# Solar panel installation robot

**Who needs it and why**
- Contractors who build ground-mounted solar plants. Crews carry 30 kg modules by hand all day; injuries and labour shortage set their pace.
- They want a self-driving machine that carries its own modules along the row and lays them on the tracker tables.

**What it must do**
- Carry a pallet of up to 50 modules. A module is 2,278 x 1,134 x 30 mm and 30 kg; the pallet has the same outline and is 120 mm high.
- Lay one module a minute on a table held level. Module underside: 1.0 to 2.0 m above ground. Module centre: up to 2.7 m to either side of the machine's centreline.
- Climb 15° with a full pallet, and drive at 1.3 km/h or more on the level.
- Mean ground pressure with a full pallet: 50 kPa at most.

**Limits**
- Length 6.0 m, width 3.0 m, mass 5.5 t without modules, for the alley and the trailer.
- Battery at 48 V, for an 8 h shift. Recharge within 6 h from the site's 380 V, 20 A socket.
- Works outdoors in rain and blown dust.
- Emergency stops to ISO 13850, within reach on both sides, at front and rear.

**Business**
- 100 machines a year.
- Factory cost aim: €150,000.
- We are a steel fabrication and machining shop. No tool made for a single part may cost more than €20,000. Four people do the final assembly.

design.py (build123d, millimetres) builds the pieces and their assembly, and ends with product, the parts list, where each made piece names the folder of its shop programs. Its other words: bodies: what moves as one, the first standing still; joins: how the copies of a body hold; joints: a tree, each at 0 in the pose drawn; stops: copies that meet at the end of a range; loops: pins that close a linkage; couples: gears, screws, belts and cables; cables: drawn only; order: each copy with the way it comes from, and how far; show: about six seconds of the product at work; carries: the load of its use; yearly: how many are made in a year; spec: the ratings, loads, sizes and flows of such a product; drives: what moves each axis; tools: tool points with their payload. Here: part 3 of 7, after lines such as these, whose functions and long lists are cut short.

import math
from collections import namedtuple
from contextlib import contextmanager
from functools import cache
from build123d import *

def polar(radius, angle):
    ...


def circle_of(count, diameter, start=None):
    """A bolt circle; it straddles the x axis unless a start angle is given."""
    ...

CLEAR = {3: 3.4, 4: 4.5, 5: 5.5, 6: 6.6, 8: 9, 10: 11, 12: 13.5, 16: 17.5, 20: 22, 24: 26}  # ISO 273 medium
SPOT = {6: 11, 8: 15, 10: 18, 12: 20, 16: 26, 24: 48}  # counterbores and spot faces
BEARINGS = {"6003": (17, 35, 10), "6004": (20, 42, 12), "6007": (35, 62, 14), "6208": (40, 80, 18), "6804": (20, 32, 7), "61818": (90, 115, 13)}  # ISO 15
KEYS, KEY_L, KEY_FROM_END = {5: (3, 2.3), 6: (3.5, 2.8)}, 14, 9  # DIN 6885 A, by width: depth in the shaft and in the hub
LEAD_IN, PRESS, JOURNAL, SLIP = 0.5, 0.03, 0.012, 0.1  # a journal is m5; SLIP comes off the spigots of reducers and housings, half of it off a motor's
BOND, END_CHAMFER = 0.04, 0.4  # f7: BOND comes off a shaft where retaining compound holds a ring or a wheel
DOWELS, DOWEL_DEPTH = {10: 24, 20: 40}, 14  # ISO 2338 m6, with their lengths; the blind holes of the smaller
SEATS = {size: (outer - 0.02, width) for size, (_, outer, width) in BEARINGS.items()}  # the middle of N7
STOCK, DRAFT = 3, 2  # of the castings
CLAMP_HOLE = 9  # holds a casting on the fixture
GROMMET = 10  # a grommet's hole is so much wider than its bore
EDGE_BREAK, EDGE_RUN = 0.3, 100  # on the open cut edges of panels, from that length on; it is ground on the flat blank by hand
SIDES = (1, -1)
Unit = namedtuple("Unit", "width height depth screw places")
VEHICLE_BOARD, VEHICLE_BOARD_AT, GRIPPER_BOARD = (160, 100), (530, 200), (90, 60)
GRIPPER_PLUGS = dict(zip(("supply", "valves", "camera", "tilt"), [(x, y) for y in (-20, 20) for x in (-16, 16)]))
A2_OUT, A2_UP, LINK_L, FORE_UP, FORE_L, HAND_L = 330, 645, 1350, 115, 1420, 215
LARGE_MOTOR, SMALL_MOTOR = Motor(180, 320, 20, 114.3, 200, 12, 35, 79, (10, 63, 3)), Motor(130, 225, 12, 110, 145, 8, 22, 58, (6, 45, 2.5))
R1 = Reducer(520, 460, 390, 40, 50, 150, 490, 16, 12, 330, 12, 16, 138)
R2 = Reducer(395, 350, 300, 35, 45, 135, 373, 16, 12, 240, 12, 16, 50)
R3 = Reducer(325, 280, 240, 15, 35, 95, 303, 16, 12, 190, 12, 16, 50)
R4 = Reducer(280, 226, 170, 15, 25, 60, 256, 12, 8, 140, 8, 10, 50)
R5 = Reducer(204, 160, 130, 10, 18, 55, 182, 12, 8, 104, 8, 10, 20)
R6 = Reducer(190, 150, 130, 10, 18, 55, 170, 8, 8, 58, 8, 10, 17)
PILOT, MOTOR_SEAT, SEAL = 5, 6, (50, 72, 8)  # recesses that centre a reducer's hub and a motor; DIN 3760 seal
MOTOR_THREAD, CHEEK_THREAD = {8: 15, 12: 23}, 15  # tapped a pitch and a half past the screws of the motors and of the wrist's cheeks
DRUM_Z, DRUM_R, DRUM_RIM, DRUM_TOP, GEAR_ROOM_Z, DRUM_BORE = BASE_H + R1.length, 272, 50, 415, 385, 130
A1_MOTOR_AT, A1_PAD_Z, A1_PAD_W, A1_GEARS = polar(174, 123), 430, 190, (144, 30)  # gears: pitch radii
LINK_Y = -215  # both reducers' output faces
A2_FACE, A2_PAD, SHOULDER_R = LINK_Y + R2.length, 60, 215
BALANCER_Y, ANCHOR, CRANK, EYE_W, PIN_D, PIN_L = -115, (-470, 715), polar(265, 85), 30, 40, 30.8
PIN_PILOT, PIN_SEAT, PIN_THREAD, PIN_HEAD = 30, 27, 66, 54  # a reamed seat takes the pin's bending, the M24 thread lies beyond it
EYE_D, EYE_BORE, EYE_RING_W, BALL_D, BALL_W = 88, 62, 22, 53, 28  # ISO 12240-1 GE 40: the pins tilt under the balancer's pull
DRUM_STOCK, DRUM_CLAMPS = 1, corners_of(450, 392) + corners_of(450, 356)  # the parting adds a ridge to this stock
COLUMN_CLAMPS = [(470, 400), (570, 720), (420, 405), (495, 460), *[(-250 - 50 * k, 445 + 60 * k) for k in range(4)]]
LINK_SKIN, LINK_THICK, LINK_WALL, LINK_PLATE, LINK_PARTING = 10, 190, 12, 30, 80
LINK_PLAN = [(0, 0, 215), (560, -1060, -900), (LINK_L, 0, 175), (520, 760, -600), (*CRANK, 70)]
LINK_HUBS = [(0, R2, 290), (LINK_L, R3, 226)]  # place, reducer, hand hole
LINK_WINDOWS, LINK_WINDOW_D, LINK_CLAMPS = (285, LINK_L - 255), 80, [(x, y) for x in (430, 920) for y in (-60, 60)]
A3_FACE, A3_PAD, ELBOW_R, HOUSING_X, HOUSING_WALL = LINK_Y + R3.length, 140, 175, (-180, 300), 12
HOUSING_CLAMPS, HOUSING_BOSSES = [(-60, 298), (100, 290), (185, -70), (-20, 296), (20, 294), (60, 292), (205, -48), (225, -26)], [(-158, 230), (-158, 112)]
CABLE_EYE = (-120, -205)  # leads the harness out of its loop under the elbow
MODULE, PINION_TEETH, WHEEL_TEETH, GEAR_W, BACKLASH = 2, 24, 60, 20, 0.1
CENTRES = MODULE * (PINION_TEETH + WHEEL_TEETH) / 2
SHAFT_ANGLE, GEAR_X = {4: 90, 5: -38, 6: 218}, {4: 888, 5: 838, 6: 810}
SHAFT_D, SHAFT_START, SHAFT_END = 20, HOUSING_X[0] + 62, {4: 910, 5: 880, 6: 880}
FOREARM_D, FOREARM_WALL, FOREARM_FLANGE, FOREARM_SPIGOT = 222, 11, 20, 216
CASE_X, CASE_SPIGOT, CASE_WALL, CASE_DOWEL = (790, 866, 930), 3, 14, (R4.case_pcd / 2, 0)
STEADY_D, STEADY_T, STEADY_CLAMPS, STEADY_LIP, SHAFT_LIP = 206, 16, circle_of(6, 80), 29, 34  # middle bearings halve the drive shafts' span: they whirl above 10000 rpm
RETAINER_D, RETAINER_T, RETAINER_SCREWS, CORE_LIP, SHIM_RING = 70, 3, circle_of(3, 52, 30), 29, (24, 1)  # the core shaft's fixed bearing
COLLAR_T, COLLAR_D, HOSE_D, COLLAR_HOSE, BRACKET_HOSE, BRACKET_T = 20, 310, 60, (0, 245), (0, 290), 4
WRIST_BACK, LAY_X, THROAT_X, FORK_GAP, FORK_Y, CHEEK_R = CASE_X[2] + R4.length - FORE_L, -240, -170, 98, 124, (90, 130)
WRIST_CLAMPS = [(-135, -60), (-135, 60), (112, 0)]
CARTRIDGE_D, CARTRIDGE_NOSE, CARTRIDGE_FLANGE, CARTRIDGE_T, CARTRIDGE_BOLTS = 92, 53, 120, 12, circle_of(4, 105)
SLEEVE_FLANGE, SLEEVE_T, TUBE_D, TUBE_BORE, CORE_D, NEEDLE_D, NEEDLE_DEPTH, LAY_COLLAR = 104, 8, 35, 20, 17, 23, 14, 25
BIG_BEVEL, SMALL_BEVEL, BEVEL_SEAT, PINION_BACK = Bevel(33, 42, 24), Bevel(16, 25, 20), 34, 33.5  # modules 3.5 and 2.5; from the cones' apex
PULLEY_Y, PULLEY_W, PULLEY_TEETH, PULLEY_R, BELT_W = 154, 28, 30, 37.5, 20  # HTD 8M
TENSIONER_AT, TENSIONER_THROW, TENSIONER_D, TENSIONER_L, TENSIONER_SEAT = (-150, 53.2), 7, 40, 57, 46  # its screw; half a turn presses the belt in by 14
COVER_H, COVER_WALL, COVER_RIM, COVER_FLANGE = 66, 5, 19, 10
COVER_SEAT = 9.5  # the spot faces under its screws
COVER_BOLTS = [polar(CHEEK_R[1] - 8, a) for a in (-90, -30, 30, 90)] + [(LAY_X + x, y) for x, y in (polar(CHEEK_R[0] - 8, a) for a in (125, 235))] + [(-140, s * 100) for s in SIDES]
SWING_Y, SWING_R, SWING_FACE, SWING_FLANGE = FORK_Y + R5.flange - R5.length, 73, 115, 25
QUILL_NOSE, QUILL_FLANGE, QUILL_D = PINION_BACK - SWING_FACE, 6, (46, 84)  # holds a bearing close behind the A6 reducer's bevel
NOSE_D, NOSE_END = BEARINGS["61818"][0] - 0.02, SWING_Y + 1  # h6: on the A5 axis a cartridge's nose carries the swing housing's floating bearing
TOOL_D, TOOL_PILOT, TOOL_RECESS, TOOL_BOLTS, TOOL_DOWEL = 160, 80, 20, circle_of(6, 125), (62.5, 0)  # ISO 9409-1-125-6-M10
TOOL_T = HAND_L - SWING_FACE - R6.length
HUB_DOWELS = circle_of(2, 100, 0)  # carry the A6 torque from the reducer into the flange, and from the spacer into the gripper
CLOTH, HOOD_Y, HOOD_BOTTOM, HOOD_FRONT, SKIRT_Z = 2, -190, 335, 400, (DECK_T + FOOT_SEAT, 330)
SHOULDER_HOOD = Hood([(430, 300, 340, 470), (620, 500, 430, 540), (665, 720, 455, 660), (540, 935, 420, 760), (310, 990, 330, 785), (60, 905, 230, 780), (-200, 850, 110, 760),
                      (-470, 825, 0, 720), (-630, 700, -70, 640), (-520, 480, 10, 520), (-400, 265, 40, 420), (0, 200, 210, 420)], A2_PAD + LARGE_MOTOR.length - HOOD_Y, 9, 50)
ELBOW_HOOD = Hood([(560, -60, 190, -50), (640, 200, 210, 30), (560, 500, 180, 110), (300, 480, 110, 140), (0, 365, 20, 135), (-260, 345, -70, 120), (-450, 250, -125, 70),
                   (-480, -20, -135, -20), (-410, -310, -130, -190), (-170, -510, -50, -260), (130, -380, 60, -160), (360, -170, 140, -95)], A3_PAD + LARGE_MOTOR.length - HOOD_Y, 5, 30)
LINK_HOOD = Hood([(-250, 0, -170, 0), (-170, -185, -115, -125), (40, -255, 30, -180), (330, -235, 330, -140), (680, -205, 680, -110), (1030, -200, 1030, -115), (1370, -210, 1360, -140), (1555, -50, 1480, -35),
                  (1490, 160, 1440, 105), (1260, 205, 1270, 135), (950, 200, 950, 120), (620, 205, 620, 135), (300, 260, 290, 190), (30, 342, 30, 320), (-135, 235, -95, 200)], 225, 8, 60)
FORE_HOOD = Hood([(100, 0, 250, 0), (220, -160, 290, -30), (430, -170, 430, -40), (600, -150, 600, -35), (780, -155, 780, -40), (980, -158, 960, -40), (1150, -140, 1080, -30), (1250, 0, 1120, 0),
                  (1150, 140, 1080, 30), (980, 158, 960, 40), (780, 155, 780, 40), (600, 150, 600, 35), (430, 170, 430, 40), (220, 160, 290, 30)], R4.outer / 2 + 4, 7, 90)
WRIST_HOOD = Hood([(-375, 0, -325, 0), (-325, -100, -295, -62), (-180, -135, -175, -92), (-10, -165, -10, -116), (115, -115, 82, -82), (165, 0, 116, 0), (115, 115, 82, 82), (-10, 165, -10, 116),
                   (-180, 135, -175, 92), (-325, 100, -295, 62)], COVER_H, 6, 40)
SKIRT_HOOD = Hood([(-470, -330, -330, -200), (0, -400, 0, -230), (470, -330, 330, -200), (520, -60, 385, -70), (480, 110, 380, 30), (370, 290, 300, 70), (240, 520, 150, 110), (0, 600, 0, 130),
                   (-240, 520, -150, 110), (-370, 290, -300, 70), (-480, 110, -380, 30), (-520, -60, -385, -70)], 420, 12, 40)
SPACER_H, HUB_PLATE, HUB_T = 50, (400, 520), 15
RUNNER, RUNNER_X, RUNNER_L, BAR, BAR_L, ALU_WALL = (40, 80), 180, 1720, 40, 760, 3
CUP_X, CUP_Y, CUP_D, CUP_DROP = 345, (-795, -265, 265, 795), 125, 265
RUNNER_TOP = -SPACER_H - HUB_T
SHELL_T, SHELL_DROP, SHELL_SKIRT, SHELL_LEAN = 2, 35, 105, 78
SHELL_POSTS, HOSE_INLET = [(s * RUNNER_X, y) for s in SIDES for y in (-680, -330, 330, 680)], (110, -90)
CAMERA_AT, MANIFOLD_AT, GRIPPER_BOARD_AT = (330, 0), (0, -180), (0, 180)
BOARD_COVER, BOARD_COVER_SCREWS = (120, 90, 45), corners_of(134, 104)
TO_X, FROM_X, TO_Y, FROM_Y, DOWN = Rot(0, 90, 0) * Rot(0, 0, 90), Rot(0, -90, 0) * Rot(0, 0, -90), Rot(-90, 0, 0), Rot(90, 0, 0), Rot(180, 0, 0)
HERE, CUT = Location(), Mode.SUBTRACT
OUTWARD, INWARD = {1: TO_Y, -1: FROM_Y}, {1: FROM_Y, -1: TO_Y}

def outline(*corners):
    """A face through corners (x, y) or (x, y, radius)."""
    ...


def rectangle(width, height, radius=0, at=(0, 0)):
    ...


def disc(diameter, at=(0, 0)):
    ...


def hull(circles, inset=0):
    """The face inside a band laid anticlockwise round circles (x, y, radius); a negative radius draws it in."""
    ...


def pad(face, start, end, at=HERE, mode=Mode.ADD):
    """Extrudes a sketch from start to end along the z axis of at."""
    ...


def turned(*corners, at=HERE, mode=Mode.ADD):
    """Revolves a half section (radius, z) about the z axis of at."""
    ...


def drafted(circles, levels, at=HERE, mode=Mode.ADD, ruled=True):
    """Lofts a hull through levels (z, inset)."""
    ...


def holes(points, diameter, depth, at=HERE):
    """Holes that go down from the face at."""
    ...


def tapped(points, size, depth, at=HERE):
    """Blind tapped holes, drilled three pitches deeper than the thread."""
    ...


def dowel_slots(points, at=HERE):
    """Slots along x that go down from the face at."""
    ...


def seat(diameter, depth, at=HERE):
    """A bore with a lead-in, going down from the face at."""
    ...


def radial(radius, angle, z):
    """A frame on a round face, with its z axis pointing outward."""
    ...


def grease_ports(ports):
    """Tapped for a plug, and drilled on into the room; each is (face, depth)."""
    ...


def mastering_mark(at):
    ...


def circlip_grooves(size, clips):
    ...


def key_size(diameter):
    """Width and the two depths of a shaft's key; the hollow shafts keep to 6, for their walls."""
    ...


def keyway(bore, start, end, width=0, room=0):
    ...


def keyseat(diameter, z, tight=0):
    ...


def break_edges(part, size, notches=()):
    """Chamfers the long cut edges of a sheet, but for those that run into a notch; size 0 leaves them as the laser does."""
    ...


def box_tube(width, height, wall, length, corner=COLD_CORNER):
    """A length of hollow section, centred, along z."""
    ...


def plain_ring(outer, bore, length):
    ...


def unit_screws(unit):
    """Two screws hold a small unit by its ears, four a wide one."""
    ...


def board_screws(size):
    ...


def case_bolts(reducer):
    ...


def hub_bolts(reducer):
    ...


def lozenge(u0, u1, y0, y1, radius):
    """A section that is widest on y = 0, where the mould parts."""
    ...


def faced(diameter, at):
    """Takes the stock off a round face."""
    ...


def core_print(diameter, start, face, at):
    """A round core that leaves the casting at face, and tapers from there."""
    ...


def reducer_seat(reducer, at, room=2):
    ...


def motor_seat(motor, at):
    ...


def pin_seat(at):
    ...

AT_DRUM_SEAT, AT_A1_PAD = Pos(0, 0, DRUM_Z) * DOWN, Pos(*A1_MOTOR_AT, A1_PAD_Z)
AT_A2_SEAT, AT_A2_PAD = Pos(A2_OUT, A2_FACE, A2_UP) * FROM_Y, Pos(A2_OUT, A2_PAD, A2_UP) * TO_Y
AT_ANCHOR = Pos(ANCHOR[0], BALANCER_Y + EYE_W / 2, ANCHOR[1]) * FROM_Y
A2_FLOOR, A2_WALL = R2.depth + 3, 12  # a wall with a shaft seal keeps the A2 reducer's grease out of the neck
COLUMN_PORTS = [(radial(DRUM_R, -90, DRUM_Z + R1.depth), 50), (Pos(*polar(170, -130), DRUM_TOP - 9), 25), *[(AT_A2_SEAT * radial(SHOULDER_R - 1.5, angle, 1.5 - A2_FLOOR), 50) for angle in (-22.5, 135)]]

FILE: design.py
@cache
def column_body():
    rim, (x, y), top = DRUM_Z + DRUM_RIM, A1_MOTOR_AT, A1_PAD_Z + STOCK
    with BuildPart() as part:
        turned((0, DRUM_Z - DRUM_STOCK), (DRUM_R, DRUM_Z - DRUM_STOCK), (DRUM_R, rim, 12), (228, DRUM_TOP - 12, 30), (0, DRUM_TOP))
        loft([Pos(0, 0, z) * lozenge(*row) for z, *row in ((rim - 10, 75, 235, -66, 125, 40), (420, 72, 345, -68, 100, 40), (540, 135, 500, -70, 42, 30))], ruled=True)  # neck
        turned((0, A2_FACE - STOCK), (SHOULDER_R - 3, A2_FACE - STOCK), (SHOULDER_R, 0), (SHOULDER_R - 1, 25, 20), (135, A2_PAD - 8, 20), (130, A2_PAD + STOCK), (0, A2_PAD + STOCK), at=Pos(A2_OUT, 0, A2_UP) * TO_Y)
        loft([Pos(0, v, 0) * FROM_Y * rectangle(A1_PAD_W - v / 25, 100 - v / 25, 12, (x, top - 50 + (y + A1_PAD_W / 2) / 50)) for v in (0, y + A1_PAD_W / 2)])  # the A1 motor's pad
        drafted([(-225, 362, 35), (-160, 395, 25), (*ANCHOR, 46)], [(-24, 2), (0, 0), (24, 2)], FROM_Y)  # the balancer's tail
        turned((0, STOCK), (38, STOCK), (42, BALANCER_Y + EYE_W / 2), (0, BALANCER_Y + EYE_W / 2), at=AT_ANCHOR)
        for u, v in DRUM_CLAMPS[:4]:
            drafted([(u - 10, DRUM_Z + 22, 12), (u + 10, DRUM_Z + 22, 12)], [(0.5 * v, 0), (1.1 * v, 2.5)], FROM_Y)  # ear
        drafted([(270, 400, 12), (*COLUMN_CLAMPS[0], 20), (535, 560, 20), (*COLUMN_CLAMPS[1], 20), (480, 740, 12)], [(-8, 0.5), (0, 0), (8, 0.5)], FROM_Y)  # web
    return part.part


@cache
def column_core():
    seat_r, shoulder_r, bore = R1.spigot / 2 - STOCK, R2.spigot / 2 - STOCK, LARGE_MOTOR.pilot / 2 - 12
    with BuildPart() as part:
        turned((0, DRUM_Z - 40), (seat_r, DRUM_Z - 40), (seat_r, DRUM_Z + R1.depth + 8, 5), (212, DRUM_Z + R1.depth + 18, 5), (208, GEAR_ROOM_Z, 8), (DRUM_BORE / 2, GEAR_ROOM_Z), (DRUM_BORE / 2, A1_PAD_Z + 40), (0, A1_PAD_Z + 40))
        loft([Pos(0, 0, z) * rectangle(x1 - x0, y1 + 42, 20, ((x0 + x1) / 2, y1 / 2 - 21)) for z, x0, x1, y1 in ((370, 95, 195, 85), (420, 92, 305, 78), (520, 148, 440, 20))], ruled=True)
        pad(disc(2 * SHOULDER_R - 14), -A2_FLOOR - A2_WALL, 0, AT_A2_SEAT, CUT)
        turned((0, 40), (shoulder_r - 2, 40), (shoulder_r, STOCK), (shoulder_r, -A2_FLOOR, 3), (30, -A2_FLOOR), (30, -A2_FLOOR - A2_WALL), (SHOULDER_R - 22, -A2_FLOOR - A2_WALL, 10), (SHOULDER_R - 22, A2_FACE - 8, 10),
               (125, A2_FACE - A2_PAD + 32, 20), (bore, A2_FACE - A2_PAD + 32, 5), (bore, A2_FACE - A2_PAD - STOCK), (bore - 2, A2_FACE - A2_PAD - 40), (0, A2_FACE - A2_PAD - 40), at=AT_A2_SEAT)
    return part.part


@cache
def make_column():
    with BuildPart() as part:
        add(column_body())
        add(column_core(), mode=CUT)
        for diameter, at in ((2 * DRUM_R + 4, AT_DRUM_SEAT), (2 * SHOULDER_R, AT_A2_SEAT), (266, AT_A2_PAD), (84, AT_ANCHOR)):
            faced(diameter, at)
        pad(rectangle(A1_PAD_W + 10, A1_PAD_W + 10, 10), 0, 5 * STOCK, AT_A1_PAD, CUT)
        reducer_seat(R1, AT_DRUM_SEAT)
        reducer_seat(R2, AT_A2_SEAT)
        seat(SEAL[1], SEAL[2], AT_A2_SEAT * Pos(0, 0, -A2_FLOOR))
        grease_ports(COLUMN_PORTS)
        motor_seat(LARGE_MOTOR, AT_A1_PAD)
        holes([(0, 0)], 2 * A1_GEARS[1] + 4, A1_PAD_Z - GEAR_ROOM_Z + 10, AT_A1_PAD)
        motor_seat(LARGE_MOTOR, AT_A2_PAD)
        pin_seat(AT_ANCHOR)
        holes(DRUM_CLAMPS, CLAMP_HOLE, 40, Pos(0, 0, DRUM_Z + 40))
        holes(COLUMN_CLAMPS, CLAMP_HOLE, 50, Pos(0, -25, 0) * FROM_Y)
    return part.part


LINK_OUT = LINK_SKIN + LINK_THICK
AT_CRANK = Pos(*CRANK, LINK_Y - BALANCER_Y + EYE_W / 2) * DOWN
LINK_MARKS = [Pos(x, 0) * radial(reducer.hub / 2 + 17.5, -90, 2) for x, reducer, _ in LINK_HUBS]  # A2 is mastered at -90, A3 at 90


@cache
def link_body():
    """x runs from A2 to A3; z = 0 lies on the reducers, and z points away from them."""
    with BuildPart() as part:
        drafted(LINK_PLAN, [(LINK_SKIN, 22), (LINK_SKIN + 22, 3), (LINK_PARTING, 0), (LINK_OUT - 40, 4), (LINK_OUT, 40)])
        for x, reducer, _ in LINK_HUBS:
            turned((0, -PILOT - STOCK), (reducer.hub / 2 + 16, -PILOT - STOCK), (reducer.hub / 2 + 19, LINK_SKIN + 1), (0, LINK_SKIN + 1), at=Pos(x, 0))
        turned((0, STOCK), (36, STOCK), (41, AT_CRANK.position.Z - LINK_SKIN - 1), (0, AT_CRANK.position.Z - LINK_SKIN - 1), at=AT_CRANK)
    return part.part


@cache
def link_core():
    wall = LINK_WALL
    with BuildPart() as part:
        drafted(LINK_PLAN, [(LINK_SKIN + wall, 15 + wall), (LINK_SKIN + 27, 3 + wall), (LINK_PARTING, wall), (LINK_OUT - 45, 4 + wall), (LINK_OUT - wall, 34 + wall)])
        turned((0, 0), (62, 0), (50, 60, 10), (0, 60), at=Pos(*CRANK), mode=CUT)  # backs the crank
        for x, reducer, hand_hole in LINK_HUBS:
            turned((0, 0), (reducer.hub / 2 + 20, 0), (reducer.hub / 2, LINK_PLATE + STOCK, 10), (0, LINK_PLATE + STOCK), at=Pos(x, 0), mode=CUT)
            core_print(hand_hole, LINK_PARTING, LINK_OUT, Pos(x, 0))
            core_print(reducer.hub_pcd - 90, -LINK_PARTING, PILOT + STOCK, Pos(x, 0) * DOWN)
        for x in LINK_WINDOWS:
            core_print(LINK_WINDOW_D, -LINK_PARTING, -LINK_SKIN, Pos(x, 0) * DOWN)
    return part.part


@cache
def make_link_arm():
    with BuildPart() as part:
        add(link_body())
        add(link_core(), mode=CUT)
        for x, reducer, hand_hole in LINK_HUBS:
            inner = Pos(x, 0, -PILOT) * DOWN
            faced(reducer.hub + 40, inner)
            seat(reducer.hub, PILOT, inner)
            holes(hub_bolts(reducer), CLEAR[16], LINK_PLATE, Pos(x, 0, LINK_PLATE))
            holes(hub_bolts(reducer), SPOT[16], 10, Pos(x, 0, LINK_PLATE + 10))
            holes(lid_bolts(hand_hole), 6, LINK_WALL, Pos(x, 0, LINK_OUT))
        faced(80, AT_CRANK)
        pin_seat(AT_CRANK)
        holes(LINK_CLAMPS, CLAMP_HOLE, LINK_OUT, Pos(0, 0, LINK_OUT))
        for at in LINK_MARKS:
            mastering_mark(at)
    return part.part


def lid_bolts(hand_hole):
    return circle_of(4, hand_hole + 20)


@cache
def make_hand_hole_lid(hand_hole):
    with BuildPart() as part:
        pad(disc(hand_hole + 40), 0, 3)
        holes(lid_bolts(hand_hole), CLEAR[6], 3, Pos(0, 0, 3))
    return part.part


@cache
def make_balancer_pin():
    tip, neck, pilot, journal, top = 6 - PIN_THREAD, 2 - PIN_SEAT, PIN_PILOT / 2 - 0.02, PIN_D / 2 - 0.02, EYE_W + 12
    with BuildPart() as part:
        turned((0, tip), (10, tip), (12, tip + 2), (12, neck - 6), (9.8, neck - 6), (9.8, neck), (pilot, neck), (pilot, 0), (journal, 0), (journal, PIN_L), (PIN_HEAD / 2, PIN_L), (PIN_HEAD / 2, top), (0, top))
        with Locations(*[(0, s * 28, top) for s in SIDES]):
            Box(PIN_HEAD, 10, 16, mode=CUT)  # for a 46 spanner
    return part.part


def balancer_eye():
    turned((EYE_BORE / 2, -BALL_W / 2, LEAD_IN), (EYE_D / 2, -BALL_W / 2), (EYE_D / 2, BALL_W / 2), (EYE_BORE / 2, BALL_W / 2, LEAD_IN), at=TO_X)


@cache
def make_eye_bearing_ring(outer):
    with BuildPart() as part:
        if outer:
            Cylinder((EYE_BORE + PRESS) / 2, EYE_RING_W)
            Sphere(BALL_D / 2 + 0.02, mode=CUT)
        else:
            Sphere(BALL_D / 2)
            Cylinder(BALL_D, BALL_W, mode=Mode.INTERSECT)
            Cylinder(PIN_D / 2, BALL_W, mode=CUT)
    return part.part


@cache
def make_balancer_cylinder():
    """About its eye; z points to the crank."""
    with BuildPart() as part:
        turned((0, 35), (13, 35), (13, 48), (14, 50), (14, 62), (58, 68, 10), (58, 430), (45, 440), (45, 470), (18.1, 470), (18.1, 452), (40.1, 452), (40.1, 100), (0, 100))
        balancer_eye()
    return part.part


@cache
def make_balancer_rod():
    with BuildPart() as part:
        turned((0, -35), (13, -35), (13, -48), (14, -50), (18, -50), (18, -385), (40, -385), (40, -425), (0, -425))
        balancer_eye()
    return part.part


AT_A3_SEAT, AT_A3_PAD = Pos(0, A3_FACE, 0) * FROM_Y, Pos(0, A3_PAD, 0) * TO_Y
AT_HOUSING_BACK, AT_HOUSING_FRONT = Pos(HOUSING_X[0], 0, FORE_UP) * FROM_X, Pos(HOUSING_X[1], 0, FORE_UP) * TO_X
SHAFT_AT = {axis: polar(CENTRES, angle) for axis, angle in SHAFT_ANGLE.items()}
FOREARM_BOLTS = circle_of(12, R4.case_pcd, 0)
HOUSING_PORTS = [(AT_A3_SEAT * radial(ELBOW_R - 3.5, angle, -R3.depth - 1.5), 42) for angle in (-22.5, -157.5)]


def barrel(rows):
    """Lofts the arm housing along x through rows (x, low, high, half width, corner)."""
    loft([Pos(x, 0, 0) * Rot(0, -90, 0) * lozenge(low, high, -half, half, corner) for x, low, high, half, corner in rows], ruled=True)


@cache
def housing_body():
    back, front = HOUSING_X
    with BuildPart() as part:
        barrel([(back - STOCK, -14, 278, 130, 18), (-60, -14, 272, 130, 40), (front - 30, FORE_UP - 122, FORE_UP + 122, 118, 105)])
        pad(disc(R4.outer), -30, STOCK, AT_HOUSING_FRONT)
        turned((0, A3_FACE - STOCK), (ELBOW_R - 4, A3_FACE - STOCK), (ELBOW_R, 0), (ELBOW_R - 3, 75, 30), (131, A3_PAD - 6), (130, A3_PAD + STOCK), (0, A3_PAD + STOCK), at=TO_Y)
        drafted([(-110, 252, 15), (170, 225, 15), (*HOUSING_CLAMPS[1], 18), (*HOUSING_CLAMPS[0], 18)], [(-7, 0.5), (0, 0), (7, 0.5)], FROM_Y)  # lifting fin
        for point in HOUSING_BOSSES:
            turned((0, 122), (19, 122), (18, R4.outer / 2), (0, R4.outer / 2), at=FROM_Y * Pos(*point))  # for supplementary loads
        drafted([(110, -115, 12), (*HOUSING_CLAMPS[2], 18), (255, 0, 12), (160, 0, 12)], [(-7, 0.5), (0, 0), (7, 0.5)], FROM_Y)  # web
        drafted([(-130, -90, 12), (*CABLE_EYE, 55), (-20, -155, 12)], [(-LINK_WALL / 2, 0.3), (0, 0), (LINK_WALL / 2, 0.3)], FROM_Y)
        turned((0, -LINK_WALL), (LINK_WINDOW_D / 2 + 0.5, -LINK_WALL), (LINK_WINDOW_D / 2, 0), (LINK_WINDOW_D / 2 + 0.5, LINK_WALL), (0, LINK_WALL), at=FROM_Y * Pos(*CABLE_EYE), mode=CUT)
    return part.part


@cache
def housing_core():
    (back, front), wall, seat_r, floor = HOUSING_X, HOUSING_WALL, R3.spigot / 2 - STOCK, A3_FACE + R3.depth + 3
    with BuildPart() as part:
        barrel([(back + 22, 2, 262, 114, 10), (-60, 2, 256, 114, 26), (front - 40, FORE_UP - 104, FORE_UP + 104, 101, 88)])
        pad(disc(2 * ELBOW_R - 14), A3_FACE, floor + wall, TO_Y, CUT)  # backs the reducer's seat
        pad(disc(236), A3_PAD - 32, A3_PAD, TO_Y, CUT)  # backs the motor's pad
        pad(disc(FOREARM_D - 2 * FOREARM_WALL), -45, 40, AT_HOUSING_FRONT)
        turned((0, A3_FACE - 40), (seat_r - 2, A3_FACE - 40), (seat_r, A3_FACE - STOCK), (seat_r, floor, 3), (30, floor), (30, floor + wall), (ELBOW_R - 18, floor + wall, 10), (ELBOW_R - 16, 70, 20), (122, A3_PAD - 32, 10), (45, A3_PAD - 32), (45, A3_PAD + STOCK), (43, A3_PAD + 40), (0, A3_PAD + 40), at=TO_Y)
        for y, z in SHAFT_AT.values():
            pad(disc(60, (-y, z)), -100, 40, AT_HOUSING_BACK)
    return part.part


@cache
def make_arm_housing():
    with BuildPart() as part:
        add(housing_body())
        add(housing_core(), mode=CUT)
        pad(disc(2 * ELBOW_R - 6), 0, 20, AT_A3_SEAT, CUT)
        for diameter, at in ((266, AT_A3_PAD), (500, AT_HOUSING_BACK), (R4.outer + 4, AT_HOUSING_FRONT)):
            faced(diameter, at)
        reducer_seat(R3, AT_A3_SEAT)
        seat(SEAL[1], R3.depth + 3 + SEAL[2], AT_A3_SEAT)
        grease_ports(HOUSING_PORTS)
        motor_seat(LARGE_MOTOR, AT_A3_PAD)
        for y, z in SHAFT_AT.values():
            motor_seat(SMALL_MOTOR, AT_HOUSING_BACK * Pos(-y, z))
        seat(FOREARM_SPIGOT, PILOT, AT_HOUSING_FRONT)
        tapped(FOREARM_BOLTS, 10, 22, AT_HOUSING_FRONT)
        holes(HOUSING_CLAMPS, CLAMP_HOLE, 20, Pos(0, -10, 0) * FROM_Y)
    return part.part


FOREARM_L = CASE_X[0] - HOUSING_X[1]
FOREARM_NECK = FOREARM_D / 2 + 6
FOREARM_WAIST = [(FOREARM_NECK, FOREARM_FLANGE + 5), (FOREARM_D / 2, FOREARM_FLANGE + 30, 30), (FOREARM_D / 2, FOREARM_L - FOREARM_FLANGE - 30, 30), (FOREARM_NECK, FOREARM_L - FOREARM_FLANGE - 5)]


@cache
def make_forearm():
    bore, rim, end = FOREARM_D / 2 - FOREARM_WALL, R4.outer / 2, FOREARM_L
    with BuildPart() as part:
        turned((bore, 1 - PILOT), ((FOREARM_SPIGOT - SLIP) / 2, 1 - PILOT), ((FOREARM_SPIGOT - SLIP) / 2, 0), (rim, 0), (rim, FOREARM_FLANGE), (FOREARM_NECK, FOREARM_FLANGE), *FOREARM_WAIST,
               (FOREARM_NECK, end - FOREARM_FLANGE), (rim, end - FOREARM_FLANGE), (rim, end), (bore, end))
        seat(R4.spigot, CASE_SPIGOT + 1, Pos(0, 0, end))
        seat(STEADY_D, STEADY_T, Pos(0, 0, 1 - PILOT) * DOWN)
        holes(FOREARM_BOLTS, CLEAR[10], FOREARM_FLANGE, Pos(0, 0, FOREARM_FLANGE))
        holes(case_bolts(R4), CLEAR[8], FOREARM_FLANGE, Pos(0, 0, end))
    return part.part


@cache
def make_shaft_steady():
    """Slides over the three drive shafts into the forearm's rear end; z = 0 is its back."""
    rim, back = (STEADY_D - SLIP) / 2, Rot(0, 180, 0)
    with BuildPart() as part:
        turned((0, 0), (rim, 0), (rim, STEADY_T - 1), (rim - 1, STEADY_T), (0, STEADY_T))
        holes(STEADY_CLAMPS, CLAMP_HOLE, STEADY_T, back)
        for y, z in SHAFT_AT.values():
            seat(*SEATS["6804"], back * Pos(-y, z))
            holes([(-y, z)], STEADY_LIP, STEADY_T, back)
    return part.part


CASE_BEARING = {0: ("6003", CORE_LIP), 1: ("6007", 52)}  # the middle bearing of each gear case, and the bore of its lip
CASE_PORTS = [(radial(R4.outer / 2, 90 * s, 40), 30) for s in SIDES]


@cache
def make_gear_case(k):
    length, spigot, rim = CASE_X[k + 1] - CASE_X[k], (R4.spigot - SLIP) / 2, R4.outer / 2
    back = Pos(0, 0, -CASE_SPIGOT) * Rot(0, 180, 0)
    with BuildPart() as part:
        turned((0, -CASE_SPIGOT), (spigot - LEAD_IN, -CASE_SPIGOT), (spigot, LEAD_IN - CASE_SPIGOT), (spigot, 0), (rim, 0), (rim, length), (0, length))
        seat(R4.spigot, length - CASE_WALL, Pos(0, 0, length))
        holes(case_bolts(R4), CLEAR[8], length, Pos(0, 0, length))
        for (y, z), (size, lip) in [((0, 0), CASE_BEARING[k]), *[(at, ("6004", SHAFT_LIP)) for at in SHAFT_AT.values()]]:
            seat(*SEATS[size], back * Pos(-y, z))
            holes([(-y, z)], lip, CASE_SPIGOT + CASE_WALL, back)
        holes([CASE_DOWEL], 10, DOWEL_DEPTH, DOWN if k else Pos(0, 0, length))
        grease_ports(CASE_PORTS)
        if k == 0:
            tapped(RETAINER_SCREWS, 6, 11, back)
    return part.part


@cache
def make_bearing_retainer():
    with BuildPart() as part:
        pad(disc(RETAINER_D), 0, RETAINER_T)
        holes([(0, 0)], CORE_LIP, RETAINER_T, Pos(0, 0, RETAINER_T))
        holes(RETAINER_SCREWS, CLEAR[6], RETAINER_T, Pos(0, 0, RETAINER_T))
    return part.part


def gear_face(teeth, module=MODULE, lean=1, lay=polar):
    """Involute teeth of 20 degrees, the first one on the x axis; a bevel's are those of its back cone, which is lean times as large."""
    pitch = lean * module * teeth / 2
    base, root, tip = pitch * math.cos(math.radians(20)), pitch - 1.25 * module, pitch + module
    involute = lambda r: math.tan(math.acos(base / r)) - math.acos(base / r) if r > base else 0
    half = lambda r: math.degrees((math.pi * module - 2 * BACKLASH) / (4 * pitch) + involute(pitch) - involute(r))
    low, edges = max(base, root + 0.5), []
    for k in range(teeth):
        at = lambda r, side, k=k: Vector(lay(r, 360 * k / teeth + side * lean * half(r)))
        edges += [Edge.make_line(at(root, -1), at(low, -1)), Edge.make_three_point_arc(at(low, -1), at(pitch, -1), at(tip, -1)), Edge.make_line(at(tip, -1), at(tip, 1)),
                  Edge.make_three_point_arc(at(tip, 1), at(pitch, 1), at(low, 1)), Edge.make_line(at(low, 1), at(root, 1)), Edge.make_line(at(root, 1), at(root, -1, k + 1))]
    return Face(Wire(edges))


GEAR_BORE = {4: R4.bore, 5: TUBE_D, 6: CORE_D}


@cache
def make_gear(teeth, shaft, tight=PRESS):
    with BuildPart() as part:
        pad(gear_face(teeth), 0, GEAR_W)
        for face in (DOWN, Pos(0, 0, GEAR_W)):
            seat(shaft - tight, GEAR_W, face)
        keyway(shaft, 0, GEAR_W)
    return part.part


def stepped_shaft(steps, bore=0):
    """Steps are (diameter, from, to); both ends have a lead-in."""
    (first, start), *corners, (last, end) = [(diameter / 2, z) for diameter, *span in steps for z in span]
    turned((bore / 2, start), (first - END_CHAMFER, start), (first, start + END_CHAMFER), *corners, (last, end - END_CHAMFER), (last - END_CHAMFER, end), (bore / 2, end))


def drive_shaft_steps(axis):
    pinion = GEAR_X[axis]
    return [(SHAFT_D - BOND, SHAFT_START, pinion), (SHAFT_D, pinion, pinion + GEAR_W), (SHAFT_D - BOND, pinion + GEAR_W, SHAFT_END[axis])]


@cache
def make_drive_shaft(axis):
    """Carries a wrist motor's torque through the forearm; z is measured from A3."""
    with BuildPart() as part:
        stepped_shaft(drive_shaft_steps(axis))
        circlip_grooves(SHAFT_D, [(GEAR_X[axis], -1)])
        keyseat(SHAFT_D, GEAR_X[axis] + GEAR_W / 2)
    return part.part


LAY_AT = FORE_L + LAY_X
TUBE_KEYS, CORE_KEYS = (GEAR_X[5] + GEAR_W / 2, LAY_AT - BEVEL_SEAT - KEY_FROM_END), (GEAR_X[6] + GEAR_W / 2, LAY_AT - SMALL_BEVEL.toe - 1 - KEY_FROM_END)
LAY_KEYS = (BEVEL_SEAT + KEY_FROM_END, PULLEY_Y + PULLEY_W - KEY_FROM_END)
# The A5 and A6 wheels slide on by hand between circlips, so that no press bears on the bevels; shims at the core shaft's two circlips set its bevel's mesh
TUBE_CLIPS = [(GEAR_X[5], -1), (GEAR_X[5] + GEAR_W, 1), (LAY_AT - CARTRIDGE_NOSE - BEARINGS["6007"][2], -1)]
CORE_CLIPS = [(CASE_X[0] - CASE_SPIGOT - SHIM_RING[1], -1), (GEAR_X[6] + GEAR_W + SHIM_RING[1], 1)]
TUBE_STEPS = [(TUBE_D - BOND, GEAR_X[5] - 5, CASE_X[1] + CASE_WALL), (TUBE_D, CASE_X[1] + CASE_WALL, TUBE_CLIPS[2][0]), (TUBE_D + JOURNAL, TUBE_CLIPS[2][0], LAY_AT - BEVEL_SEAT)]
CORE_STEPS = [(CORE_D - BOND, CORE_CLIPS[0][0] - 4, CORE_CLIPS[1][0]), (CORE_D, CORE_CLIPS[1][0], LAY_AT - SMALL_BEVEL.toe - 1)]
CORE_SPACER = (CORE_D + 6, CORE_D, GEAR_X[6] - CASE_X[0] + CASE_SPIGOT - BEARINGS["6003"][2])


@cache
def make_bend_tube():
    """The A5 input; the A6 input runs inside it."""
    with BuildPart() as part:
        stepped_shaft(TUBE_STEPS, TUBE_BORE)
        circlip_grooves(TUBE_D, TUBE_CLIPS)
        seat(NEEDLE_D, NEEDLE_DEPTH, Pos(0, 0, LAY_AT - BEVEL_SEAT))
        for z in TUBE_KEYS:
            keyseat(TUBE_D, z)
    return part.part


@cache
def make_core_shaft():
    with BuildPart() as part:
        stepped_shaft(CORE_STEPS)
        circlip_grooves(CORE_D, CORE_CLIPS)
        for z in CORE_KEYS:
            keyseat(CORE_D, z)
    return part.part


@cache
def make_lay_shaft():
    """z is measured from the wrist's middle plane."""
    radius, (near, far), end = (SHAFT_D + JOURNAL) / 2, (CARTRIDGE_NOSE + BEARINGS["6004"][2], FORK_Y), PULLEY_Y + PULLEY_W
    with BuildPart() as part:
        turned((0, BEVEL_SEAT), (radius - 0.5, BEVEL_SEAT), (radius, BEVEL_SEAT + 0.5), (radius, near), (LAY_COLLAR / 2, near), (LAY_COLLAR / 2, far), (radius, far), (radius, end - 0.5), (radius - 0.5, end), (0, end))
        for z in LAY_KEYS:
            keyseat(SHAFT_D, z)
    return part.part


@cache
def make_cartridge():
    radius, top = (CARTRIDGE_D - SLIP) / 2, FORK_Y + CARTRIDGE_T
    with BuildPart() as part:
        turned((17.5, CARTRIDGE_NOSE), (NOSE_D / 2 - 1, CARTRIDGE_NOSE), (NOSE_D / 2, CARTRIDGE_NOSE + 1), (NOSE_D / 2, NOSE_END), (radius, NOSE_END + 2), (radius, FORK_Y),
               (CARTRIDGE_FLANGE / 2, FORK_Y), (CARTRIDGE_FLANGE / 2, top), (17.5, top))
        for at in (Pos(0, 0, top), Pos(0, 0, CARTRIDGE_NOSE) * DOWN):
            seat(*SEATS["6004"], at)
        holes(CARTRIDGE_BOLTS, CLEAR[6], CARTRIDGE_T, Pos(0, 0, top))
    return part.part


SLEEVE_L = LAY_X - CARTRIDGE_NOSE - WRIST_BACK


@cache
def make_input_sleeve():
    """Carries the A5 input's front bearing; the A4 reducer clamps its flange."""
    radius = (CARTRIDGE_D - SLIP) / 2
    with BuildPart() as part:
        turned((27, 0), (SLEEVE_FLANGE / 2 - 0.2, 0), (SLEEVE_FLANGE / 2 - 0.2, SLEEVE_T), (radius, SLEEVE_T), (radius, SLEEVE_L - 1), (radius - 1, SLEEVE_L), (27, SLEEVE_L))
        seat(*SEATS["6007"], Pos(0, 0, SLEEVE_L))
    return part.part


@cache
def make_bevel(cone, bore, floor, back):
    """A mitre gear; z is measured from the apex, and the shaft ends on the bore's floor."""
    (toe, heel, teeth), hub, land, (width, sunk, _) = cone, bore / 2 + 8, bore / 2 + 1.5, key_size(bore)
    module, lean = 2 * heel / teeth, math.sqrt(2)
    crown, rim = (heel + 0.7 * module, heel - 0.7 * module), (heel - 1.5 * module, heel + 1.5 * module)
    tip = [size * toe / heel for size in crown]
    with BuildPart() as part:
        turned((bore / 2 - 3, tip[1]), tip, crown, rim, (hub, rim[1]), (hub, back - 0.5), (land + 0.5, back - 0.5), (land, back), (bore / 2 - 3, back))
        loft([gear_face(teeth, module, lean, lambda r, angle: (*polar(z * r / (2 * lean * heel - r), angle), z)) for z in (toe / 2, back + 1)], ruled=True, mode=Mode.INTERSECT)
        seat(bore + JOURNAL - PRESS, back - floor, Pos(0, 0, back))
        keyway(bore, floor, back, room=width - sunk + 0.1)
    return part.part


@cache
def make_pulley():
    """With its taper bush."""
    edge, bore = (PULLEY_W - BELT_W) / 2 - 1, (SHAFT_D + JOURNAL) / 2
    with BuildPart() as part:
        turned((bore, 0), (PULLEY_R + 4.5, 0), (PULLEY_R + 4.5, edge), (PULLEY_R, edge), (PULLEY_R, PULLEY_W - edge), (PULLEY_R + 4.5, PULLEY_W - edge), (PULLEY_R + 4.5, PULLEY_W), (bore, PULLEY_W))
        holes(circle_of(PULLEY_TEETH, 2 * PULLEY_R - 1.5), 5, PULLEY_W - 2 * edge, Pos(0, 0, PULLEY_W - edge))
        keyway(SHAFT_D, 0, PULLEY_W)
        pad(rectangle(18, 1.5, at=(-9, 0)), 0, PULLEY_W, mode=CUT)  # the bush's slit
    return part.part


ROLLER_Z = PULLEY_Y + PULLEY_W / 2 - FORK_Y

@cache
def make_tensioner_sleeve():
    """About its screw, which lies off the roller's axis."""
    with BuildPart() as part:
        turned((0, 0), (17, 0), (17, ROLLER_Z - 12.1), (15, ROLLER_Z - 12.1), (15, ROLLER_Z + 12.1), (17, ROLLER_Z + 12.1), (17, TENSIONER_L), (0, TENSIONER_L), at=Pos(0, TENSIONER_THROW))
        for diameter, depth in ((8.2, TENSIONER_L), (13.5, TENSIONER_L - TENSIONER_SEAT)):
            holes([(0, 0)], diameter, depth, Pos(0, 0, TENSIONER_L))
    return part.part


@cache
def make_tension_roller():
    return plain_ring(TENSIONER_D, 30.06, 24)


@cache
def make_sealing_plug():
    with BuildPart() as part:
        turned((0, -12), (CLAMP_HOLE / 2 - 0.5, -12), (CLAMP_HOLE / 2 + 0.8, -10), (CLAMP_HOLE / 2 + 0.8, 0), (0, 0))
    return part.part


@cache
def make_wrist_belt():
    loop = [(LAY_X, 0, PULLEY_R + 2.6), (0, 0, PULLEY_R + 2.6)]
    with BuildPart() as part:
        pad(hull(loop), -BELT_W / 2, BELT_W / 2)
        pad(hull(loop, 2.6), -BELT_W / 2, BELT_W / 2, mode=CUT)
    return part.part


CHEEK = [(LAY_X, 0, CHEEK_R[0]), (0, 0, CHEEK_R[1])]
AT_CHEEK, AT_WRIST_BACK = {s: Pos(0, s * FORK_Y, 0) * OUTWARD[s] for s in SIDES}, Pos(WRIST_BACK - PILOT, 0, 0) * FROM_X
WRIST_PORTS, WRIST_MARK = [(face * Pos(LAY_X, 0, THROAT_X - LAY_X), 25) for face in (HERE, DOWN)], TO_X * radial(98, 0, WRIST_BACK + 2)  # A4, A5 and A6 are mastered at 0


@cache
def wrist_body():
    """About the wrist's centre."""
    back, lean = WRIST_BACK - PILOT - STOCK, CHEEK_R[1] * math.tan(math.radians(DRAFT))
    with BuildPart() as part:
        pad(hull(CHEEK), -FORK_Y - STOCK, FORK_Y + STOCK, FROM_Y)
        pad(outline(*[(s * (FORK_GAP + lean * abs(k)), s * k * (CHEEK_R[1] + 1)) for s in SIDES for k in (-1, 0, 1)]), LAY_X - 100, CHEEK_R[1] + 1, TO_X, CUT)  # the fork's gap
        pad(hull([(LAY_X - 40, 0, 45), (LAY_X, 0, THROAT_X - LAY_X)]), -FORK_GAP - 10, FORK_GAP + 10, FROM_Y)
        turned((0, back), (98, back), (98, back + 42, 20), (76, back + 85, 60), (66, LAY_X), (0, LAY_X), at=TO_X)
        loft([Pos(x, 0, 0) * TO_X * lozenge(-half, half, -high, high, 12) for x, half, high in ((back + 30, 88, 22), (LAY_X - 70, FORK_Y - 6, 36))])
    return part.part


@cache
def wrist_core():
    bore, room = CARTRIDGE_D / 2 - STOCK, CARTRIDGE_D / 2 + 3
    with BuildPart() as part:
        turned((0, WRIST_BACK - 50), (bore, WRIST_BACK - 50), (bore, WRIST_BACK + 40), (room - 1, WRIST_BACK + 48), (room - 1, LAY_X), (0, LAY_X), at=TO_X)
        turned((0, -FORK_Y - 40), (bore, -FORK_Y - 40), (bore, 44 - FORK_Y), (room, 52 - FORK_Y), (room, FORK_Y - 52), (bore, FORK_Y - 44), (bore, FORK_Y + 40), (0, FORK_Y + 40), at=Pos(LAY_X, 0, 0) * TO_Y)
    return part.part


@cache
def make_wrist_housing():
    with BuildPart() as part:
        add(wrist_body())
        add(wrist_core(), mode=CUT)
        faced(210, AT_WRIST_BACK)
        seat(R4.hub, PILOT, AT_WRIST_BACK)
        holes([(0, 0)], SLEEVE_FLANGE, PILOT + SLEEVE_T, AT_WRIST_BACK)
        holes([(0, 0)], CARTRIDGE_D, PILOT + 50, AT_WRIST_BACK)
        tapped(hub_bolts(R4), 10, 22, AT_WRIST_BACK * Pos(0, 0, -PILOT))
        holes(WRIST_CLAMPS, CLAMP_HOLE, 2 * FORK_Y, AT_CHEEK[1])
        grease_ports(WRIST_PORTS)
        mastering_mark(WRIST_MARK)
        for side, at in AT_CHEEK.items():
            faced(800, at)
            for point in WRIST_CLAMPS:
                turned((0, 0), (SPOT[8] / 2, 0), (SPOT[8] / 2, -8), (0, -12.5), at=at * Pos(*point), mode=CUT)
            seat(CARTRIDGE_D, 54, at * Pos(LAY_X, 0))
            tapped(CARTRIDGE_BOLTS, 6, CHEEK_THREAD, at * Pos(LAY_X, 0))
            tapped(COVER_BOLTS, 6, CHEEK_THREAD, at)
            tapped([TENSIONER_AT], 8, 16, at)
            seat(R5.spigot if side > 0 else CARTRIDGE_D, FORK_Y - FORK_GAP + 1, at)
            tapped(*((case_bolts(R5), 8) if side > 0 else (CARTRIDGE_BOLTS, 6)), CHEEK_THREAD, at)
    return part.part


@cache
def cover_body():
    with BuildPart() as part:
        drafted(CHEEK, [(-STOCK, 0), (COVER_FLANGE + 1, 0.5)])
        drafted(CHEEK, [(COVER_FLANGE, COVER_RIM - COVER_WALL + 1), (COVER_H - 8, COVER_RIM - COVER_WALL + 4), (COVER_H, COVER_RIM + 7)])
    return part.part


@cache
def cover_core():
    with BuildPart() as part:
        drafted(CHEEK, [(-30, COVER_RIM + 4), (-STOCK, COVER_RIM + 1), (COVER_FLANGE, COVER_RIM + 1), (COVER_H - COVER_WALL - 5, COVER_RIM + 4), (COVER_H - COVER_WALL, COVER_RIM + 9)])
    return part.part


@cache
def make_wrist_cover():
    with BuildPart() as part:
        add(cover_body())
        add(cover_core(), mode=CUT)
        faced(800, DOWN)
        holes(COVER_BOLTS, CLEAR[6], COVER_SEAT, Pos(0, 0, COVER_SEAT))
        holes(COVER_BOLTS, SPOT[6], STOCK, Pos(0, 0, COVER_SEAT + STOCK))
    return part.part


AT_SWING_FRONT, AT_SWING_HUB, AT_SWING_BEARING = Pos(SWING_FACE, 0, 0) * TO_X, Pos(0, SWING_Y + PILOT, 0) * TO_Y, Pos(0, -SWING_Y, 0) * FROM_Y
SWING_PORTS, SWING_MARK = [(face * Pos(0, 0, SWING_R), 25) for face in (HERE, DOWN)], Pos(0, SWING_Y - 4, SWING_R)


@cache
def swing_body():
    with BuildPart() as part:
        pad(disc(2 * SWING_R), -SWING_Y - STOCK, SWING_Y + PILOT + STOCK, TO_Y)
        turned((0, 0), (SWING_R - 8, 0), (SWING_R - 1, SWING_FACE - SWING_FLANGE - 2, 6), (R6.outer / 2, SWING_FACE - SWING_FLANGE, 4), (R6.outer / 2, SWING_FACE + STOCK), (0, SWING_FACE + STOCK), at=TO_X)
    return part.part


@cache
def swing_core():
    with BuildPart() as part:
        turned((0, -SWING_Y - 40), (52, -SWING_Y - 40), (52, 52, 15), (0, 52), at=TO_Y)
        pad(disc(90), 0, SWING_FACE + 40, TO_X)
    return part.part


@cache
def make_swing_housing():
    with BuildPart() as part:
        add(swing_body())
        add(swing_core(), mode=CUT)
        for diameter, at in ((200, AT_SWING_FRONT), (2 * SWING_R + 4, AT_SWING_HUB), (2 * SWING_R + 4, AT_SWING_BEARING)):
            faced(diameter, at)
        reducer_seat(R6, AT_SWING_FRONT, QUILL_FLANGE)
        seat(R5.hub, PILOT, AT_SWING_HUB)
        tapped(hub_bolts(R5), 10, 22, AT_SWING_HUB * Pos(0, 0, -PILOT))
        seat(*SEATS["61818"], AT_SWING_BEARING)
        grease_ports(SWING_PORTS)
        mastering_mark(SWING_MARK)
    return part.part


QUILL_FLOOR = -R6.depth - QUILL_FLANGE
QUILL = [(QUILL_D[0], QUILL_NOSE), (QUILL_D[0], QUILL_NOSE + 10), (QUILL_D[1], QUILL_FLOOR - 25), (QUILL_D[1], QUILL_FLOOR), (R6.spigot - SLIP - 2 * LEAD_IN, QUILL_FLOOR), (R6.spigot - SLIP, QUILL_FLOOR + LEAD_IN)]
TOOL_MARK = radial(TOOL_D / 2, -90, 4)


@cache
def make_pinion_quill():
    """Shares the A6 reducer's seat, whose case clamps its flange; z = 0 is the swing housing's face."""
    back = -R6.depth
    with BuildPart() as part:
        turned((CORE_LIP / 2, QUILL_NOSE), *[(diameter / 2, z) for diameter, z in QUILL], ((R6.spigot - SLIP) / 2, back), (CORE_LIP / 2, back))
        holes([(0, 0)], R6.hub + 2, 1, Pos(0, 0, back))  # clears the reducer's hub
        seat(*SEATS["6003"], Pos(0, 0, QUILL_NOSE) * DOWN)
    return part.part


@cache
def make_tool_flange():
    """z = 0 lies on the A6 reducer's hub."""
    radius, face = TOOL_D / 2, Pos(0, 0, TOOL_T)
    with BuildPart() as part:
        turned((0, -PILOT), (radius - 1, -PILOT), (radius, 1 - PILOT), (radius, TOOL_T - 1), (radius - 1, TOOL_T), (0, TOOL_T))
        seat(R6.hub, PILOT, Pos(0, 0, -PILOT) * DOWN)
        seat(TOOL_PILOT, TOOL_RECESS, face)
        holes(hub_bolts(R6), CLEAR[10], TOOL_T, face)
        tapped(TOOL_BOLTS, 10, 20, face)
        holes([TOOL_DOWEL], 10, DOWEL_DEPTH, face)
        dowel_slots(HUB_DOWELS, DOWN)
        mastering_mark(TOOL_MARK)
    return part.part


@cache
def make_hose_collar(edge_break=EDGE_BREAK):
    """The nut ring of the A4 reducer, with the dress hose's eye."""
    with BuildPart() as part:
        pad(hull([(0, 0, COLLAR_D / 2), (230, 250, -175), (*COLLAR_HOSE, HOSE_D / 2 + 14), (-230, 250, -175)]), 0, COLLAR_T)
        for points, diameter in (([(0, 0)], R4.spigot + 1), ([COLLAR_HOSE], HOSE_D + 4), (case_bolts(R4), 8)):
            holes(points, diameter, COLLAR_T, Pos(0, 0, COLLAR_T))
        break_edges(part, edge_break)
    return part.part


BRACKET_BOLTS = FOREARM_BOLTS[2:5]


@cache
def make_hose_bracket():
    with BuildPart() as part:
        pad(outline((-90, 80), (90, 80), (90, 130, 20), (44, BRACKET_HOSE[1] + 44, 35), (-44, BRACKET_HOSE[1] + 44, 35), (-90, 130, 20)), 0, BRACKET_T)
        for points, diameter in (([(0, 0)], FOREARM_D + 13), ([BRACKET_HOSE], HOSE_D + GROMMET), (BRACKET_BOLTS, CLEAR[10])):
            holes(points, diameter, BRACKET_T, Pos(0, 0, BRACKET_T))
    return part.part


# ---- Jacket
HOOD_STEPS, HOOD_LEVELS, HOOD_SLOPES = 6, 7, (12, 72)


def hood_point(hood, flip, along, up):
    """A point of a hood's inside: along counts the rows round the rim, up runs from 0 at the rim to 1 at the crown."""
    def plan(along):
        k, t = math.floor(along), along % 1
        p = [hood.rows[(k + i) % len(hood.rows)] for i in (-1, 0, 1, 2)]
        x, z, u, w = [b + t * ((c - a) / 2 + t * (a - 2.5 * b + 2 * c - d / 2 + t * (1.5 * (b - c) + (d - a) / 2))) for a, b, c, d in zip(*p)]
        return Vector(x, z) + Vector(u - x, w - z) * (math.cos(low) - math.cos(slope)) / (math.cos(low) - math.cos(high))

    low, high = map(math.radians, HOOD_SLOPES)
    slope, way = low + up * (high - low), 2 * math.pi * along / len(hood.rows)
    way_on = (plan(along + 0.4) - plan(along - 0.4)).normalized()
    wave = 1 + math.sin((len(hood.rows) + 1) * way + 1.6 * math.sin(3 * way) + math.radians(hood.twist) * up * up)
    point = plan(along) + Vector(way_on.Y, -way_on.X) * (hood.fold * wave * (1 - up ** 3))
    return Vector(point.X, flip * point.Y, hood.height * (math.sin(slope) - math.sin(low)) / (math.sin(high) - math.sin(low)))


def hood_ring(hood, flip, up, cloth):
    points = []
    for k in range(HOOD_STEPS * len(hood.rows)):
        at = lambda da, du, k=k: hood_point(hood, flip, k / HOOD_STEPS + da, up + du)
        out = (at(0.01, 0) - at(-0.01, 0)).cross(at(0, 0.001) - at(0, -0.001)).normalized() * flip
        out = Vector(out.X, out.Y) / (1 - out.Z ** 2) if up == 0 else (out + Vector(0, 0, 1)) / (1 + out.Z) if up == 1 else out
        points.append(at(0, 0) + out * cloth)
    return Wire([Edge.make_spline(points, periodic=True, parameters=list(range(len(points) + 1)))])


@cache
def hood_body(name, cloth):
    hood, flip, _ = HOODS[name]
    return Solid.make_loft([hood_ring(hood, flip, k / (HOOD_LEVELS - 1), cloth) for k in range(HOOD_LEVELS)])


def hood_limits(name):
    x0, x1, y0, y1 = HOODS[name][2]
    return rectangle(x1 - x0, y1 - y0, at=((x0 + x1) / 2, (y0 + y1) / 2))


HOODS = {  # shape, -1 if it swells toward the motors' side, and the limits at which it is open
    "shoulder": (SHOULDER_HOOD, -1, (-900, 900, -1200, -HOOD_BOTTOM)), "elbow": (ELBOW_HOOD, -1, (-900, HOOD_FRONT, -900, 900)), "link": (LINK_HOOD, 1, (-900, 1900, -900, 900)),
    "forearm": (FORE_HOOD, 1, (HOOD_FRONT + CLOTH, CASE_X[2] + R4.flange - 1, -900, 900)), "wrist": (WRIST_HOOD, 1, (-900, 900, -900, 900)), "base": (SKIRT_HOOD, 1, (-900, 900, *SKIRT_Z))}


@cache
def make_hood(name):
    with BuildPart() as part:
        add(hood_body(name, CLOTH))
        add(hood_body(name, 0), mode=CUT)
        pad(hood_limits(name), 0, 900, mode=Mode.INTERSECT)
    return part.part


@cache
def make_hood_panel(name):
    """The flat side of a hood, cut out where the joint passes."""
    hood, flip, _ = HOODS[name]
    openings = {"shoulder": [disc(630, (A2_OUT - 10, -A2_UP)), rectangle(520, 160, 40, (50, -HOOD_BOTTOM))], "elbow": [disc(600)],
                "link": [*[disc(r.hub + 44, (x, 0)) for x, r, _ in LINK_HUBS], disc(90, CRANK), *[disc(LINK_WINDOW_D + 20, (x, 0)) for x in LINK_WINDOWS]]}[name]
    with BuildPart() as part:
        pad(Face(hood_ring(hood, flip, 0, CLOTH)), -CLOTH, 0)
        pad(hood_limits(name), -CLOTH, 0, mode=Mode.INTERSECT)
        for opening in openings:
            pad(opening, -CLOTH, 0, mode=CUT)
    return part.part


@cache
def make_hood_front():
    """Closes the elbow's hood round the forearm; it lies in the hood's frame."""
    end = Pos(HOOD_FRONT, 0, 0) * TO_X
    with BuildPart() as part:
        extrude(section(hood_body("elbow", CLOTH), Plane(end), mode=Mode.PRIVATE), CLOTH, dir=(1, 0, 0))
        pad(hull([(-FORE_UP, -HOOD_Y, FOREARM_D / 2 + 5), (-FORE_UP, -100, FOREARM_D / 2 + 5)]), 0, CLOTH, end, CUT)
        pad(disc(HOSE_D + 20, (-FORE_UP - BRACKET_HOSE[1], -HOOD_Y)), 0, CLOTH, end, CUT)
    return part.part


# ---- Gripper
@cache
def make_tool_spacer():
    radius = TOOL_PILOT / 2 - 0.02
    with BuildPart() as part:
        turned((25, -SPACER_H), (TOOL_D / 2, -SPACER_H), (TOOL_D / 2, 0), (radius, 0), (radius, 5), (radius - 1, 6), (25, 6))
        holes(TOOL_BOLTS, CLEAR[10], SPACER_H)
        dowel_slots([TOOL_DOWEL])
        holes(HUB_DOWELS[:1], 10, DOWEL_DEPTH, Pos(0, 0, -SPACER_H) * DOWN)
        dowel_slots(HUB_DOWELS[1:], Pos(0, 0, -SPACER_H) * DOWN)
    return part.part


MANIFOLD, CAMERA = Unit(180, 70, 60, 6, [MANIFOLD_AT]), (100, 260, 90)


@cache
def make_hub_plate():
    with BuildPart() as part:
        pad(rectangle(HUB_PLATE[0] - 16, HUB_PLATE[1], 15), -HUB_T, 0)
        holes(TOOL_BOLTS, CLEAR[10], HUB_T)
        holes(HUB_DOWELS, 10, HUB_T)
        holes([HOSE_INLET], HOSE_D + 4, HUB_T)
        holes(unit_screws(MANIFOLD), 6, HUB_T, Pos(*MANIFOLD_AT))
        holes(board_screws(GRIPPER_BOARD), 3, HUB_T, Pos(*GRIPPER_BOARD_AT))
        holes(BOARD_COVER_SCREWS, 4, HUB_T, Pos(*GRIPPER_BOARD_AT))
    return part.part


@cache
def make_board_cover():
    width, height, depth = BOARD_COVER
    with BuildPart() as part:
        pad(rectangle(width + 26, height + 26, 6), 0, 4)
        pad(rectangle(width, height, 6), 4, depth)
        pad(rectangle(width - 5, height - 5, 4), 0, depth - 2.5, mode=CUT)
        holes(GRIPPER_PLUGS.values(), 9, 2.5, Pos(0, 0, depth))
        holes(BOARD_COVER_SCREWS, CLEAR[4], 4, Pos(0, 0, 4))
    return part.part


@cache
def make_runner():
    return box_tube(*RUNNER, ALU_WALL, RUNNER_L)


@cache
def make_cup_bar():
    with BuildPart() as part:
        add(box_tube(BAR, BAR, ALU_WALL, BAR_L))
        holes([(0, s * CUP_X) for s in SIDES], 20.5, BAR, Pos(0, BAR / 2, 0) * TO_Y)
    return part.part


@cache
def make_shell_post():
    height = -SHELL_DROP - SHELL_T - RUNNER_TOP
    with BuildPart() as part:
        pad(disc(16), 0, height)
        holes([(0, 0)], 6, height, Pos(0, 0, height))
    return part.part


def box_screws(size):
    return [(s * (size[0] / 2 - 20), 0) for s in SIDES]


CAMERA_SCREWS = [(0, s * 100) for s in SIDES]
